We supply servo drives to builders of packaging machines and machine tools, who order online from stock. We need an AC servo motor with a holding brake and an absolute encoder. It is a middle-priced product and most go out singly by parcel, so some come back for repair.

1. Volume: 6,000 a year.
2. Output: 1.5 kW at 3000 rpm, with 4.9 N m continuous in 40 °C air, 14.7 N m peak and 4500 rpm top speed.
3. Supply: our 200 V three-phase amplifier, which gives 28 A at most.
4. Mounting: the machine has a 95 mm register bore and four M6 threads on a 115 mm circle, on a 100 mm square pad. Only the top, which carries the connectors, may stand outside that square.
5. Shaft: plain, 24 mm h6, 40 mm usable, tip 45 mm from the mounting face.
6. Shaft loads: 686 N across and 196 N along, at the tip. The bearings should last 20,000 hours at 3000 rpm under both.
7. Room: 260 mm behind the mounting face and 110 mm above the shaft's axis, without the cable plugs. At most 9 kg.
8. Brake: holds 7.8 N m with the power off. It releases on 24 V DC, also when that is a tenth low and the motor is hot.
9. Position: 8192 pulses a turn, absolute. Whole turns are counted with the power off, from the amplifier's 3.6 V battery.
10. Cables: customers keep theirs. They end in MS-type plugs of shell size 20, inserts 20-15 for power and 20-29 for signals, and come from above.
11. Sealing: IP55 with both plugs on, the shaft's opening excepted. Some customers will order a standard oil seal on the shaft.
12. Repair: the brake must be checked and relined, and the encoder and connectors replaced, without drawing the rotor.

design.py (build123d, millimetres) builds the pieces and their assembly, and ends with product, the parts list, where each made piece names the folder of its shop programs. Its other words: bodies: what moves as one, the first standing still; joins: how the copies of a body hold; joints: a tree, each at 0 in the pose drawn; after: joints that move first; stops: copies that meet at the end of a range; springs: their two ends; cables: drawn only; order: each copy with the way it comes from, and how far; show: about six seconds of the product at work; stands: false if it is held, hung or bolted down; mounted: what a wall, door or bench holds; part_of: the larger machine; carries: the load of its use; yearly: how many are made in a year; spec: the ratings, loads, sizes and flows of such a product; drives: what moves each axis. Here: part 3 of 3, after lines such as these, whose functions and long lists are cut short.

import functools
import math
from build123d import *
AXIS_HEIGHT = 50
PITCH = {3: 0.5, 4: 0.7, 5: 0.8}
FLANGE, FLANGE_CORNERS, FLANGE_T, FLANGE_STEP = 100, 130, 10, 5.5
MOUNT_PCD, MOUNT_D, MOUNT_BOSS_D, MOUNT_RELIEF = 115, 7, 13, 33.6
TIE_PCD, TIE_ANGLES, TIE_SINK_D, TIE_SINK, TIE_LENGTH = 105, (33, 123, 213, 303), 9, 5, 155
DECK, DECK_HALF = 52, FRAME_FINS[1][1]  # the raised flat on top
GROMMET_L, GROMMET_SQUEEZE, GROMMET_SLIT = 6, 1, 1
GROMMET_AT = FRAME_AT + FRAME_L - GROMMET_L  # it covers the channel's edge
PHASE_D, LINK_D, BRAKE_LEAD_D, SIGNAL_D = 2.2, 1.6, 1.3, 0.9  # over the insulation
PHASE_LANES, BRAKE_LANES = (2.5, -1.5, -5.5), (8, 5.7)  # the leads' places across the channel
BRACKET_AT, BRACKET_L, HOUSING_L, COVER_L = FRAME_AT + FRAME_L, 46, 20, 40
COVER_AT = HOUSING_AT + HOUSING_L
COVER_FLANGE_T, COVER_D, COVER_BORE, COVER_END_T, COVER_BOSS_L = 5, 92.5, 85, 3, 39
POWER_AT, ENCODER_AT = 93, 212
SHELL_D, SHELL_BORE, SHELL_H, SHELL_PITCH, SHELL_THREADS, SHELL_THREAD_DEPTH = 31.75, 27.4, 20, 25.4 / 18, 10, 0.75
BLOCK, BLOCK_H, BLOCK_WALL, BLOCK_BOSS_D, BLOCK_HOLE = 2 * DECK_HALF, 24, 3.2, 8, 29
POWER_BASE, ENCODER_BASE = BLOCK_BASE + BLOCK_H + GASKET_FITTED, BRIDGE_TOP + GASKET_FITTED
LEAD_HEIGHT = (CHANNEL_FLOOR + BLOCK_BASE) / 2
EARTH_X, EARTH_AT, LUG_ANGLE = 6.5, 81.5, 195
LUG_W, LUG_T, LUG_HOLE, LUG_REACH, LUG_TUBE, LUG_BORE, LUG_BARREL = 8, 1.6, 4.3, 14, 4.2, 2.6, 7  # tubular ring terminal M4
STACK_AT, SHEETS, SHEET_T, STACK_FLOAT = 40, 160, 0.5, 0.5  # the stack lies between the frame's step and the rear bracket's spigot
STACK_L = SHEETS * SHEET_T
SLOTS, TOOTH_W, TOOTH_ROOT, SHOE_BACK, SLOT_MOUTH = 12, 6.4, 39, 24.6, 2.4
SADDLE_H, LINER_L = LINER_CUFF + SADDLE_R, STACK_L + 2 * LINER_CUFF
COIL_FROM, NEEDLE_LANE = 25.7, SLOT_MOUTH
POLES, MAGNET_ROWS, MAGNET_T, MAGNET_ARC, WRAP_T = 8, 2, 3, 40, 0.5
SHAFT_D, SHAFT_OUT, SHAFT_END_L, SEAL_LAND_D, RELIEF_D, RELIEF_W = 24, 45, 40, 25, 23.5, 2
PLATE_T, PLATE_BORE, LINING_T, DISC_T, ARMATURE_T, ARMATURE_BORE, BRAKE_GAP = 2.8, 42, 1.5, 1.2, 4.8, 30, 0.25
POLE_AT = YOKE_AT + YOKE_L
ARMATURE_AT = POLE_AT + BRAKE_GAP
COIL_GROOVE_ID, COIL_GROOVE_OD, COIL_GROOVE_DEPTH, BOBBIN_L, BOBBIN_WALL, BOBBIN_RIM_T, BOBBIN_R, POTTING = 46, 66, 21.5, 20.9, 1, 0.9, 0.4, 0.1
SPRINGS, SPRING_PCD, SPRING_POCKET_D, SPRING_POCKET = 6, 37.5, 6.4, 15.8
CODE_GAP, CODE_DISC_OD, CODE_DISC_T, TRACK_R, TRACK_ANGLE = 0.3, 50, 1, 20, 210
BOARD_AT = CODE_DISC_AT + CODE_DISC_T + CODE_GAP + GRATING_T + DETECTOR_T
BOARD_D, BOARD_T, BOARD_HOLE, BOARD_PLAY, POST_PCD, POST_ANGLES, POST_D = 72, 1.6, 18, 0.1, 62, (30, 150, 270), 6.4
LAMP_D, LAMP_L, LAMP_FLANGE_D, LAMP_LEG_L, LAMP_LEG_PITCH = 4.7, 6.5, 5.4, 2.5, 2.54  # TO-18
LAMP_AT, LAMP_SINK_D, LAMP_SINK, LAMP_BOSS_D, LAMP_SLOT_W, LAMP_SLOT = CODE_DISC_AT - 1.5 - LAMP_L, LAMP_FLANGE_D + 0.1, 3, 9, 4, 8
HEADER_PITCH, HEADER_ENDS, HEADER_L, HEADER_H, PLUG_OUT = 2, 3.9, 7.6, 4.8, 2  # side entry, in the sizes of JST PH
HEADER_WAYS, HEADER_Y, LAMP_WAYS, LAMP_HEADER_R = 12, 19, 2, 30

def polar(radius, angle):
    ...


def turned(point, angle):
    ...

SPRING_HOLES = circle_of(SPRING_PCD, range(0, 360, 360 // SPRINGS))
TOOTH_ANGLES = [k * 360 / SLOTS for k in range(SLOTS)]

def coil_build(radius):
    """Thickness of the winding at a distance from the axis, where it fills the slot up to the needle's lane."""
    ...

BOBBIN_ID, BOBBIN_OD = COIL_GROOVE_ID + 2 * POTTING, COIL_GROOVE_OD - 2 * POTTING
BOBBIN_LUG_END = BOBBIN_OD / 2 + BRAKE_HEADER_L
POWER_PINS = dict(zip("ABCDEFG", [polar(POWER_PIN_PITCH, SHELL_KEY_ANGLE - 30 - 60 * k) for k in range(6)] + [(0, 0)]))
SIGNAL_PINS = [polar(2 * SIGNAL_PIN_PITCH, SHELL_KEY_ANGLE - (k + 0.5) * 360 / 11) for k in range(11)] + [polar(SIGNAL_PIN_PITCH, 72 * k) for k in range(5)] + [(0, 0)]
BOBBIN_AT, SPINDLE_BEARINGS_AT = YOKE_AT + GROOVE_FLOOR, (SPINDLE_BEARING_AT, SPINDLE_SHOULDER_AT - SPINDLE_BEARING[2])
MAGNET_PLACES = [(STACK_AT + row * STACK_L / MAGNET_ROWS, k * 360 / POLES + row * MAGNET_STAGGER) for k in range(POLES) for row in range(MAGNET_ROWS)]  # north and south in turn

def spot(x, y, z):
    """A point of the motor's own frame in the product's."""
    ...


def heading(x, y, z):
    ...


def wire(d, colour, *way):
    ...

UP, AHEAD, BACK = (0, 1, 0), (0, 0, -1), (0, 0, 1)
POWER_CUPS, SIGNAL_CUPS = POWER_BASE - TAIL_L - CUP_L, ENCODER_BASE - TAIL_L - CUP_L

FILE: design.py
HEADER_MIDDLE, MOUTH = BOARD_AT + BOARD_T + HEADER_H / 2, HEADER_L / 2 + PLUG_OUT
BRAKE_PLUG_MIDDLE = BOBBIN_AT + BOBBIN_WALL + HEADER_H / 2
HARNESS_LOOP_R, HARNESS_LOOP_AT, HARNESS_PITCH = 27, BOARD_AT + BOARD_T + HEADER_H + 1.2, 1.2
LOOP_LEAST = 180  # each lead goes at least so many degrees round the block's room
LEAD_LOOP = ((-3, 0.3), (-1, 0.15), *[(0, 0)] * 4, (0, 0.15), (3, 0.1))  # a lead's climb and slope at each sixth of a turn: a second turn lies over the first
EARTH_LOOP = ((0, 0), (0, 0), (0.5, 0.1), (2.5, 0.15), (3.5, 0), (3.5, 0), (4, 0.2))  # the earth lead's, at each quarter turn
TOP_TOOTH = SLOTS // 4


def coil_end(radius):
    return STACK_AT + STACK_L + SADDLE_H + coil_build(radius)


def in_block(place, height, angle, rise):
    """A point in the block's room, placed as the power pins are, and the way in which a lead runs there."""
    dx, dy = polar(1, angle)
    return (place[0], height, POWER_AT - place[1]), (dx, rise, -dy)


def into_block(x, pin, radius, height, aim=115):
    """Through the grommet, then round the block's room to a pin: the loop lets the receptacle be lifted and soldered."""
    px, py = POWER_PINS[pin]
    end = LOOP_LEAST + (round(math.degrees(math.atan2(py, px))) - LOOP_LEAST) % 360
    channel = [((x, LEAD_HEIGHT, z), AHEAD) for z in (GROMMET_AT + GROMMET_L, GROMMET_AT)]
    entry = ((x + 0.5, LEAD_HEIGHT + 1.5, POWER_AT + BLOCK / 2 - BLOCK_WALL), (0.2, 0.35, -1))
    loop = [in_block(polar(radius, a), height + climb, a + 90, rise) for a, (climb, rise) in zip(range(0, end - 80, 60), LEAD_LOOP)]
    return [*channel, entry, *loop, in_block((px, py), POWER_CUPS, end + aim, 0.5)]


def phase_lead(tooth, x, pin, radius, drop, aim, colour):
    bend, (sx, sy) = 3.5 * PHASE_D, polar(COIL_FROM + 5, TOOTH_ANGLES[tooth])
    rise = BRACKET_AT + bend + 2  # room for the bend behind the coil
    return wire(PHASE_D, colour, ((sx, sy, coil_end(COIL_FROM + 5)), BACK), ((x + sx / 4, sy + bend + 1, rise), (-sx / 12, 1, 0)), ((x, LEAD_HEIGHT - bend, rise), UP), ((x, LEAD_HEIGHT, rise - bend), AHEAD),
                *into_block(x, pin, radius, POWER_CUPS - drop, aim))


def earth_lead():
    """From the lug one and a half times round the block's floor, and up to its pin."""
    reach, bend, height = polar(LUG_REACH, LUG_ANGLE), 3.3 * PHASE_D, DECK + LUG_TUBE / 2
    start = (EARTH_X + reach[0], POWER_AT - EARTH_AT + reach[1])
    centre = [p + v for p, v in zip(start, polar(bend, LUG_ANGLE + 90))]
    turn = [in_block([c + v for c, v in zip(centre, polar(bend, LUG_ANGLE + 90 * k - 90))], height + climb, LUG_ANGLE + 90 * k, rise) for k, (climb, rise) in enumerate(EARTH_LOOP)]
    return wire(PHASE_D, "green", *turn, in_block(POWER_PINS["D"], POWER_CUPS, 20, 1.6))


def coil_link(first, last, radius):
    """A sleeved link over the coil ends from one tooth to another."""
    steps, lift = 2 * (last - first), LINK_D
    angles = [(first + k / 2) * 360 / SLOTS for k in range(steps + 1)]
    return wire(LINK_D, "yellow", *[((*polar(radius, a), coil_end(radius) + (lift if 0 < k < steps else 0)), (*polar(1, a + 90), 0.3 * ((k == 0) - (k == steps)))) for k, a in enumerate(angles)])


def brake_lead(way, x, pin, radius):
    """From the plug up through the window and forward over its sill."""
    across, z, bend = way * HEADER_PITCH / 2, BRAKE_PLUG_MIDDLE, 4 * BRAKE_LEAD_D
    return wire(BRAKE_LEAD_D, "yellow", ((across, BOBBIN_LUG_END + PLUG_OUT, z), UP), ((across, LEAD_HEIGHT - bend, z), UP), ((across, LEAD_HEIGHT, z - bend), AHEAD), ((x, LEAD_HEIGHT, BRACKET_AT + 8), AHEAD),
                *into_block(x, pin, radius, POWER_CUPS - 2))


def brake_coil_end(way):
    """An end of the brake's winding, sleeved, on its pin of the header."""
    across, top, rim = way * HEADER_PITCH / 2, BOBBIN_AT + BOBBIN_WALL + HEADER_H, BOBBIN_OD / 2
    return wire(0.6, "white", ((across, rim - 0.3, top + 6), (0, 1, -1)), ((across, rim + 1, top), AHEAD))


def lamp_lead(way, colour):
    """From a leg of the lamp out of its boss, and round the board's edge into the plug."""
    bend, z, mouth = 3.2 * SIGNAL_D, LAMP_AT - LAMP_LEG_L, LAMP_HEADER_R + MOUTH
    place = lambda r, z: (*turned((r, way * 1.1), TRACK_ANGLE), z)
    outward, inward = (*polar(1, TRACK_ANGLE), 0), (*polar(-1, TRACK_ANGLE), 0)
    return wire(SIGNAL_D, colour, (place(TRACK_R, z), outward), (place(mouth, z), outward), (place(mouth + bend, z + bend), BACK), (place(mouth + bend, HEADER_MIDDLE - bend), BACK), (place(mouth, HEADER_MIDDLE), inward))


def signal_lead(k, pin, colour):
    """From the plug once round behind the board, and over its edge up to a pin: the loop lets the cover be drawn off and the plug be pulled."""
    x, y, bend, lane = (k - (HEADER_WAYS - 1) / 2) * HEADER_PITCH, HEADER_Y + MOUTH, 5 * SIGNAL_D, HEADER_WAYS - 1 - k
    radius, z = HARNESS_LOOP_R + lane // 2 * HARNESS_PITCH, HARNESS_LOOP_AT + lane % 2 * HARNESS_PITCH
    loop = [((*polar(radius, 20 - 70 * n), z), (*polar(1, -70 - 70 * n), 0)) for n in range(4)]
    return wire(SIGNAL_D, colour, ((x, y, HEADER_MIDDLE), UP), ((x + bend, y + bend + lane * HARNESS_PITCH / 2, HEADER_MIDDLE + 1), (1, 0, 0.2)), *loop, ((*polar(radius + 1.5, 115), z), (1, 0.9, -0.2)),
                ((0.4 * pin[0] - 2, COVER_BORE / 2, ENCODER_AT + 6 - 0.25 * pin[1]), (0.3, 1, -0.8)), ((pin[0], SIGNAL_CUPS, ENCODER_AT - pin[1]), UP))


USED_PINS = sorted(SIGNAL_PINS[:11] + SIGNAL_PINS[-1:])
SIGNAL_COLOURS = "red black orange white blue grey yellow brown green purple white green".split()

# Rails, all from the amplifier's cabinet, which also holds the breaker, the overload trip, the contactor, the stop button and the brake's fuse, relay and surge absorber:
#   motor    3 x 200 V, 8.2 A rated, 28 A peak: power pins A, B, C -> three 1.5 mm2 leads -> four coils in series a phase -> star point
#   earth    power pin D -> 1.5 mm2 lead -> lug, spring washer and a screw of its own in the frame; bare joint faces, stops and screws earth the other housings, the block and both receptacles
#   brake    24 V DC, 1 A: power pins E, F -> two 0.3 mm2 leads -> keyed plug under the lead cover -> brake coil; pin G is spare
#   encoder  5 V, 0.2 A, and a 3.6 V battery: 12 of the 17 signal pins -> harness -> keyed plug -> board (A, B, Z as pairs, reset, frame ground)
#   lamp     19 mA from the board's 5 V: keyed plug -> two leads round the board's edge
CABLES = [
    *[phase_lead(TOP_TOOTH + k - 1, x, *rest) for k, (x, *rest) in enumerate(zip(PHASE_LANES, "CAB", (12.8, 10.4, 8), (5, 6, 5), (115, 115, 105), ("blue", "red", "white")))],
    *[coil_link(TOP_TOOTH - 1 + k, TOP_TOOTH + 2 + k, COIL_FROM + 3 + 4 * (k % 3)) for k in range(SLOTS - 3)],
    *[coil_link(TOP_TOOTH - 1 + k, TOP_TOOTH + k, COIL_FROM + 9) for k in (SLOTS - 3, SLOTS - 2)],  # star point
    earth_lead(), *[brake_lead(*lead) for lead in zip((1, -1), BRAKE_LANES, "EF", (15.2, 13.6))], brake_coil_end(1), brake_coil_end(-1), lamp_lead(1, "red"), lamp_lead(-1, "black"),
    *[signal_lead(k, pin, colour) for k, (pin, colour) in enumerate(zip(USED_PINS, SIGNAL_COLOURS))],
]

# ---------------------------------------------------------------- product


def copies(name, count):
    return [f"{name}-{k + 1}" for k in range(count)]


def made(name, material, finish, **more):
    return {name: {"folder": name.lower().replace(" ", "_"), "material": material, "finish": finish, **more}}


def bought(name, sold_as, material=None, finish=None, grams=None, **more):
    given = {"material": material, "finish": finish, "grams": grams}
    return {name: {"bought": sold_as, **{k: v for k, v in given.items() if v}, **more}}


def put(names, way, travel):
    return {"put": [names] if isinstance(names, str) else names, "from": heading(*way), "travel": travel}


def wound(name):
    return {"put": [name], "in_place": "wound"}


STATOR_SHEETS, SPINDLE_INNERS, SPINDLE_OUTERS = copies("Stator lamination", SHEETS), copies("Spindle bearing inner ring", 2), copies("Spindle bearing outer ring", 2)
LINERS, WEDGES, COILS, MAGNETS = copies("Slot liner", SLOTS), copies("Slot wedge", SLOTS), copies("Coil", SLOTS), copies("Magnet", POLES * MAGNET_ROWS)
POWER_RECEPTACLE = ["Power receptacle shell-1", "Power receptacle insert-1", *copies("Power pin", len(POWER_PINS))]
ENCODER_RECEPTACLE = ["Encoder receptacle shell-1", "Encoder receptacle insert-1", *copies("Signal pin", len(SIGNAL_PINS))]
POWER_SOLD_AS, ENCODER_SOLD_AS = "box receptacle MS3102A20-15P, conductive olive plating, 7 pins size 12, 500 V 23 A", "box receptacle MS3102A20-29P, conductive olive plating, 17 pins size 16"
FRONT_SOLD_AS, BLACK, OLIVE, YELLOW_ZINC = "ball bearing 6206-2RS, 30 x 62 x 16", "black paint", "#45473c zinc", "#c9b27c zinc steel"
SHAFT_AXIS = {"at": spot(0, 0, 0), "axis": heading(*BACK)}

product = {
    "name": "AC servo motor 1.5 kW with brake and absolute encoder",
    "yearly": 6000,
    "pieces": {
        **made("Front bracket", "aluminium A380", "aluminium"),
        **made("Frame", "aluminium 6063-T6", BLACK),
        **made("Rear bracket", "aluminium A380", BLACK),
        **made("Encoder housing", "aluminium A380", BLACK),
        **made("Encoder cover", "aluminium A380", BLACK),
        **made("Connector block", "aluminium A380", BLACK),
        **made("Lid gasket", "rubber NBR", "black rubber"),
        **made("Receptacle gasket", "rubber NBR", "black rubber"),
        **made("Lead grommet", "rubber NBR", "black rubber"),
        **made("Rating label", "PET", "#d4d4d8 plastic"),
        **made("Stator lamination", "electrical steel M400-50A", "steel"),
        **made("End insulator", "PBT-GF30 V0", "black plastic"),
        **made("Slot liner", "PET", "white plastic"),
        **made("Slot wedge", "PET", "white plastic"),
        **made("Shaft", "steel C45", "bright steel"),
        **made("Balance ring", "aluminium 6061-T6", "aluminium"),
        **made("Bearing retainer", "structural steel S355", "zinc steel"),
        **made("Brake hub", "sintered steel", "steel"),
        **made("Brake disc", "stainless steel 304", "stainless steel"),
        **made("Brake plate", "mild steel S235", "steel"),
        **made("Brake armature", "mild steel S235", "steel"),
        **made("Brake magnet body", "mild steel S235", "zinc steel"),
        **made("Brake bobbin", "PBT-GF30 V0", "black plastic"),
        **made("Brake spacer", "free-cutting steel 11SMnPb30", "zinc steel"),
        **made("Brake spring", "spring steel", "blackened steel"),
        **made("Encoder spindle", "stainless steel 303", "stainless steel"),
        **made("Encoder board", "FR4", "green"),
        **bought("Coil", "enamelled copper wire 1.18 mm, class F, 26 turns", "copper", "copper", 51),
        **bought("Brake coil", "enamelled copper wire 0.375 mm, class F, 860 turns, 24 V 24 W", "copper", "copper", 151),
        **bought("Magnet", "arc magnet NdFeB N40SH, R22 x R19 x 40, 40 degrees", "neodymium magnet", "nickel", 12.8),
        **bought("Magnet wrap", "glass banding tape with epoxy resin, class F", "glass cloth", "#d9cf9c plastic", 10.3),
        **bought("Brake lining", "friction lining ring 65 x 52 for holding brakes, resin-bonded, with 0.2 of stock to be ground on its disc, static friction 0.4 or more to 150 C", "phenolic laminate", "#5a4632 plastic", 3.2),
        **bought("Front bearing inner ring", FRONT_SOLD_AS, "bearing steel 100Cr6", "bright steel", 65),
        **bought("Front bearing outer ring", FRONT_SOLD_AS, "bearing steel 100Cr6", "bright steel", 135),
        **bought("Rear bearing inner ring", "BEARING 6004"),
        **bought("Rear bearing outer ring", "BEARING 6004"),
        **bought("Spindle bearing inner ring", "BEARING 698"),
        **bought("Spindle bearing outer ring", "BEARING 698"),
        **bought("Wave washer", "wave spring washer for bearing 6004, 41.6 x 35 x 0.5, 4 high when free, 75 N at 2", "spring steel", "bright steel", 1.6, flexible=True),
        **bought("Bearing shim", "shim ring 13 x 19 x 1, steel, DIN 988", "spring steel", "bright steel", 1.2),
        **bought("Coupling disc", "Oldham coupling disc 16 x 8, slots 4, no backlash, PEEK, 150 C", "PEEK", "#b9a98a plastic", 1.5),
        **bought("Bearing circlip", "shaft circlip DIN 471 30 x 1.5, groove 28.6 x 1.6", "spring steel", "blackened spring steel", 3.2, flexible=True),
        **bought("Hub circlip", "shaft circlip DIN 471 17 x 1, groove 16.2 x 1.1", "spring steel", "blackened spring steel", 0.8, flexible=True),

        **bought("Spindle circlip", "shaft circlip DIN 471 8 x 0.8, groove 7.6 x 0.9", "spring steel", "blackened spring steel", 0.2, flexible=True),
        **bought("Key", "parallel key DIN6885 A 5 x 5 x 12, steel C45", "steel C45", "bright steel", 2.1),
        **bought("Stator key", "parallel key DIN6885 A 5 x 5 x 16, steel C45", "steel C45", "bright steel", 2.9),
        **bought("O-ring 42", "ORING 42x1.5"), **bought("O-ring 83", "ORING 83x1.5"), **bought("O-ring 85", "ORING 85x1.5"), **bought("O-ring 86", "ORING 86x1.5"),
        **bought("Code disc", "glass code disc 50 x 16.2 x 1, chrome tracks, 1024 lines and absolute code", "glass", "clear", 4.5),
        **bought("Grating", "glass index grating 9 x 8 x 1, for 1024 lines at R20", "glass", "clear", 0.2),
        **bought("Detector", "photodiode array with sine interpolator for absolute encoders, A, B, Z at 8192 pulses and serial angle, 5 V, to 125 C, 9 x 8 chip carrier", "ceramic", "black plastic", 0.4),
        **bought("Encoder lamp", "infrared LED 850 nm for encoders, 20 mA, TO-18 with collimating lens, beam within 2 degrees, to 125 C", "steel", "nickel", 0.3),
        **bought("Turn-count magnet", "ring magnet 15 x 10 x 5, magnetised across, neodymium", "neodymium magnet", "nickel", 3.7),
        **bought("Board header", "wire-to-board connector 2 mm, pin header in the sizes of JST PH, side entry, 12 ways, keyed, 2 A, 150 C", "PPS-GF40", "black plastic", 0.9),
        **bought("Harness plug", "wire-to-board connector 2 mm, crimp plug in the sizes of JST PH, 12 ways, keyed, 2 A, 150 C", "PPS-GF40", "black plastic", 0.8),
        **bought("Lamp header", "wire-to-board connector 2 mm, pin header in the sizes of JST PH, side entry, 2 ways, keyed, 2 A, 150 C", "PPS-GF40", "black plastic", 0.2),
        **bought("Lamp plug", "wire-to-board connector 2 mm, crimp plug in the sizes of JST PH, 2 ways, keyed, 2 A, 150 C", "PPS-GF40", "black plastic", 0.2),
        **bought("Brake header", "pin header 2 mm, top entry, 2 ways, keyed, 2 A, 150 C", "PPS-GF40", "black plastic", 0.2),
        **bought("Brake plug", "crimp plug 2 mm, 2 ways, keyed, 2 A, 150 C", "PPS-GF40", "black plastic", 0.2),
        **bought("Power receptacle shell", POWER_SOLD_AS, "aluminium", OLIVE, 17, inside=BLACK),
        **bought("Power receptacle insert", POWER_SOLD_AS, "phenolic", "black plastic", 8),
        **bought("Power pin", POWER_SOLD_AS, "brass", "brass", 1.2),
        **bought("Encoder receptacle shell", ENCODER_SOLD_AS, "aluminium", OLIVE, 17, inside=BLACK),
        **bought("Encoder receptacle insert", ENCODER_SOLD_AS, "phenolic", "black plastic", 8),
        **bought("Signal pin", ENCODER_SOLD_AS, "brass", "brass", 0.6),
        **bought("Earth lug", "bare ring terminal 2.5 mm2, M4", "copper, tinned", "tin", 1.2),
        **bought("Earth washer", "spring lock washer M4, DIN 127 B, 4.1 x 7.6 x 0.9", "zinc steel", "zinc steel", 0.19),
        **bought("Housing dowel", "ISO2338 3x8"), **bought("Brake dowel", "ISO2338 3x8"),
        # Screws without a spring washer go in with thread-locking compound, which also seals the retainer screws' holes; it is not drawn
        **bought("Tie bolt", f"motor through bolt M5 x {TIE_LENGTH}, 10.9, hexagon socket", "bolt steel 23MnB4", "blackened steel", 22,
                 threads=[{"male": True, "d": 5, "pitch": PITCH[5], "from": [0, 0, 22 - TIE_LENGTH], "to": [0, 0, -TIE_LENGTH]}]),
        **bought("Retainer screw", "ISO4762 M4x25"), **bought("Brake screw", "ISO4762 M4x20"), **bought("Yoke screw", "ISO4762 M4x10"),
        **bought("Cover screw", "ISO4762 M4x35", finish="blackened steel"), **bought("Housing screw", "ISO4762 M3x16"),
        **bought("Earth screw", "ISO7045 M4x8"), **bought("Board screw", "ISO7045 M3x8"),
        **bought("Block screw", "ISO7045 M3x35", finish=YELLOW_ZINC), **bought("Lid screw", "ISO7045 M3x10", finish=YELLOW_ZINC), **bought("Receptacle screw", "ISO7045 M3x8", finish=YELLOW_ZINC),
        **bought("Washer", "small washer ISO 7092 M3, 3.2 x 6 x 0.5", "zinc steel", YELLOW_ZINC, 0.08),
        **bought("Lock washer", "spring lock washer M3, DIN 127 B, 3.1 x 6.2 x 0.8", "zinc steel", YELLOW_ZINC, 0.11),
    },
    "bodies": {
        "stator": ["Frame-1"],
        "rotor": ["Shaft-1", *MAGNETS, "Magnet wrap-1", *copies("Balance ring", 2), "Front bearing inner ring-1", "Rear bearing inner ring-1", "Bearing circlip-1", "Key-1", "Brake hub-1", "Hub circlip-1",
                  "Brake disc-1", *copies("Brake lining", 2), "Coupling disc-1", "Encoder spindle-1", *SPINDLE_INNERS, "Spindle circlip-1", "Code disc-1",
                  "Turn-count magnet-1"],  # the brake disc also floats along its spline, and the coupling's disc across its tenons
        "armature": ["Brake armature-1"],
    },
    "joins": [
        *[[a, b, "glue"] for a, b in zip(STATOR_SHEETS, STATOR_SHEETS[1:])],  # bonding varnish
        *[[sheet, "Frame-1", "press"] for sheet in STATOR_SHEETS],  # shrunk in with a retaining compound for 180 C, which holds and passes heat where the warm frame eases its grip
        ["Stator key-1", "Frame-1", "press"], ["Housing dowel-1", "Rear bracket-1", "press"], ["Brake dowel-1", "Rear bracket-1", "press"],
        ["Frame-1", "Rear bracket-1", "glue"],  # flange sealant that can be parted
        ["End insulator-1", STATOR_SHEETS[0], "glue"], ["End insulator-2", STATOR_SHEETS[-1], "glue"],
        *[[part, "End insulator-2", "glue"] for part in LINERS + COILS],  # the wound stator is dipped in varnish, which bonds all that it wets
        *[[wedge, liner, "glue"] for wedge, liner in zip(WEDGES, LINERS)],
        *[[part, "Shaft-1", "press"] for part in (*copies("Balance ring", 2), "Front bearing inner ring-1", "Rear bearing inner ring-1")],
        *[[name, "Shaft-1", "glue"] for name in MAGNETS],
        *[[name, "Magnet wrap-1", "glue"] for name in MAGNETS],
        *[[name, "Brake disc-1", "glue"] for name in copies("Brake lining", 2)],
        ["Brake coil-1", "Brake bobbin-1", "glue"], ["Brake bobbin-1", "Brake magnet body-1", "glue"], ["Brake header-1", "Brake bobbin-1", "glue"],  # potted
        *[[name, "Encoder housing-1", "glue"] for name in SPINDLE_OUTERS], *[[name, "Encoder spindle-1", "glue"] for name in SPINDLE_INNERS],  # cured under a preload of 25 N
        ["Code disc-1", "Encoder spindle-1", "glue"], ["Turn-count magnet-1", "Encoder spindle-1", "glue"], ["Encoder lamp-1", "Encoder housing-1", "glue"], ["Grating-1", "Detector-1", "glue"],
        ["Detector-1", "Encoder board-1", "solder"], ["Board header-1", "Encoder board-1", "solder"], ["Lamp header-1", "Encoder board-1", "solder"],
        ["Harness plug-1", "Board header-1", "press"], ["Lamp plug-1", "Lamp header-1", "press"], ["Brake plug-1", "Brake header-1", "press"],  # friction locks, pulled by hand
        ["Rating label-1", "Frame-1", "glue"],
    ],
    "joints": [
        {"name": "shaft", "type": "hinge", "on": "stator", "moves": "rotor", **SHAFT_AXIS, "after": {"brake": BRAKE_GAP}},
        {"name": "brake", "type": "slide", "on": "stator", "moves": "armature", "at": spot(0, 0, ARMATURE_AT), "axis": heading(*AHEAD), "range": [0, BRAKE_GAP]},
    ],
    "stops": [{"joint": "brake", "at": 0, "between": ["Brake armature-1", "Brake lining-1"]}, {"joint": "brake", "at": BRAKE_GAP, "between": ["Brake armature-1", "Brake magnet body-1"]}],
    "springs": [{"copy": f"Brake spring-{k + 1}", "from": ["armature", spot(*p, ARMATURE_AT)], "to": ["stator", spot(*p, POLE_AT - SPRING_POCKET)]} for k, p in enumerate(SPRING_HOLES)],
    "drives": [{"joint": "shaft", "by": ["Coil-1", "Magnet-1"], "rated": 4.9, "peak": 14.7, "speed": 4500 * 6, "brake": True}],
    "cables": CABLES,
    "order": [
        {"group": "stator", "steps": [
            *[put(sheet, BACK, 5) for sheet in STATOR_SHEETS], put("End insulator-1", AHEAD, 15), put("End insulator-2", BACK, 15),
            put(LINERS, BACK, 95), *[wound(name) for name in COILS], put(WEDGES, BACK, 95)]},
        {"group": "front bracket", "steps": [{"put": ["Front bracket-1"]}, put("O-ring 86-1", BACK, 15)]},
        {"group": "rotor", "steps": [
            {"put": ["Shaft-1"]}, put("Balance ring-1", AHEAD, 90), put("Balance ring-2", BACK, 80),
            *[put(name, (*polar(1, angle + MAGNET_ARC / 2), 0), 15) for name, (_, angle) in zip(MAGNETS, MAGNET_PLACES)], wound("Magnet wrap-1"),
            put(["Rear bearing inner ring-1", "Rear bearing outer ring-1"], BACK, 70), put("Bearing retainer-1", AHEAD, 80), put(["Front bearing inner ring-1", "Front bearing outer ring-1"], AHEAD, 75),
            put("Bearing circlip-1", AHEAD, 60), put("@front bracket", AHEAD, 75), put(copies("Retainer screw", 3), AHEAD, 35)]},
        {"put": ["Frame-1"]}, put("@stator", BACK, 105), put("Stator key-1", UP, 12), put("Lead grommet-1", UP, 10), put("@rotor", AHEAD, 190),
        {"group": "brake coil", "steps": [{"put": ["Brake bobbin-1"]}, wound("Brake coil-1"), put("Brake header-1", UP, 10)]},
        {"group": "brake magnet", "steps": [{"put": ["Brake magnet body-1"]}, put("@brake coil", BACK, 25)]},
        {"group": "rear bracket", "steps": [
            {"put": ["Rear bracket-1"]}, put("O-ring 85-1", BACK, 15), put("Housing dowel-1", BACK, 15), put("Brake dowel-1", BACK, 45), put("@brake magnet", BACK, 40), put(copies("Yoke screw", 3), AHEAD, 35),
            put("Wave washer-1", AHEAD, 30), put("O-ring 42-1", AHEAD, 20)]},
        put("@rear bracket", BACK, 80), put(copies("Tie bolt", 4), AHEAD, TIE_LENGTH + 10),
        {"group": "friction disc", "steps": [{"put": ["Brake disc-1"]}, put("Brake lining-1", AHEAD, 10), put("Brake lining-2", BACK, 10)]},
        put("Key-1", UP, 8), put("Brake hub-1", BACK, 25), put("Hub circlip-1", BACK, 10), put(copies("Brake spring", SPRINGS), BACK, 40), put("Brake armature-1", BACK, 25), put(copies("Brake spacer", 3), BACK, 25),
        put("@friction disc", BACK, 20), put("Brake plate-1", BACK, 15), put(copies("Brake screw", 3), BACK, 30), put("Coupling disc-1", BACK, 10),
        {"group": "board", "steps": [{"put": ["Encoder board-1"]}, put("Detector-1", AHEAD, 10), put("Grating-1", AHEAD, 10), put(["Board header-1", "Lamp header-1"], BACK, 10)]},
        {"group": "encoder", "steps": [
            {"put": ["Encoder housing-1"]}, put("O-ring 83-1", BACK, 35), put("Encoder lamp-1", BACK, 25), put([SPINDLE_INNERS[1], SPINDLE_OUTERS[1]], AHEAD, 45), put("Bearing shim-1", AHEAD, 40),
            put([SPINDLE_INNERS[0], SPINDLE_OUTERS[0]], AHEAD, 40), put("Encoder spindle-1", BACK, 30), put("Spindle circlip-1", AHEAD, 30), put("Code disc-1", BACK, 15), put("Turn-count magnet-1", BACK, 10),
            put("@board", BACK, 15), put(copies("Board screw", 3), BACK, 15), put("Lamp plug-1", (*polar(1, TRACK_ANGLE), 0), 12)]},
        put("@encoder", BACK, 30), put(copies("Housing screw", 2), BACK, 40),
        {"group": "encoder cover", "steps": [{"put": ["Encoder cover-1"]}, put("Receptacle gasket-2", UP, 10), put(ENCODER_RECEPTACLE, UP, 20), put(copies("Receptacle screw", 4), UP, 30)]},
        put("Harness plug-1", UP, 12), put("@encoder cover", BACK, 40), put(copies("Cover screw", 4), BACK, 75),
        put("Earth lug-1", UP, 10), put("Earth washer-1", UP, 10), put("Earth screw-1", UP, 15), put("Brake plug-1", UP, 20), put("Lid gasket-1", UP, 25),
        put("Connector block-1", UP, 25), put("Receptacle gasket-1", UP, 10), put(POWER_RECEPTACLE, UP, 20),
        put(copies("Washer", 8), UP, 25), put(copies("Lock washer", 4), UP, 25), put(copies("Block screw", 4), UP, 55), put(copies("Lid screw", 4), UP, 25), put("Rating label-1", UP, 10),
    ],
    "show": [{"move": {"brake": BRAKE_GAP}, "seconds": 0.4}, {"move": {"shaft": 1080}, "seconds": 2.5}, {"move": {"shaft": 990}, "seconds": 0.7}, {"move": {"shaft": 0}, "seconds": 2}, {"move": {"brake": 0}, "seconds": 0.4}],
    "carries": [{"on": ["Shaft-1"], "newtons": 686}],
    "stands": False,
    "mounted": ["Front bracket-1"],
    "part_of": "machine axis",
    "spec": {"size": [FLANGE, SHAFT_OUT + COVER_AT + COVER_L, AXIS_HEIGHT + POWER_BASE + SHELL_H], "grams": 7820, "volts": 200, "watts": 1500, "ip": 55, "mates": [["Front bracket-1", f"PCD {MOUNT_PCD}"]],
             "loads": [{"on": "Shaft-1", "newtons": 686, "way": [0, 0, -1], "at": spot(0, 0, -SHAFT_OUT)}, {"on": "Shaft-1", "newtons": 196, "way": [0, 1, 0], "at": spot(0, 0, -SHAFT_OUT)}, {"joint": "shaft", "newton_metres": 14.7}]},
}
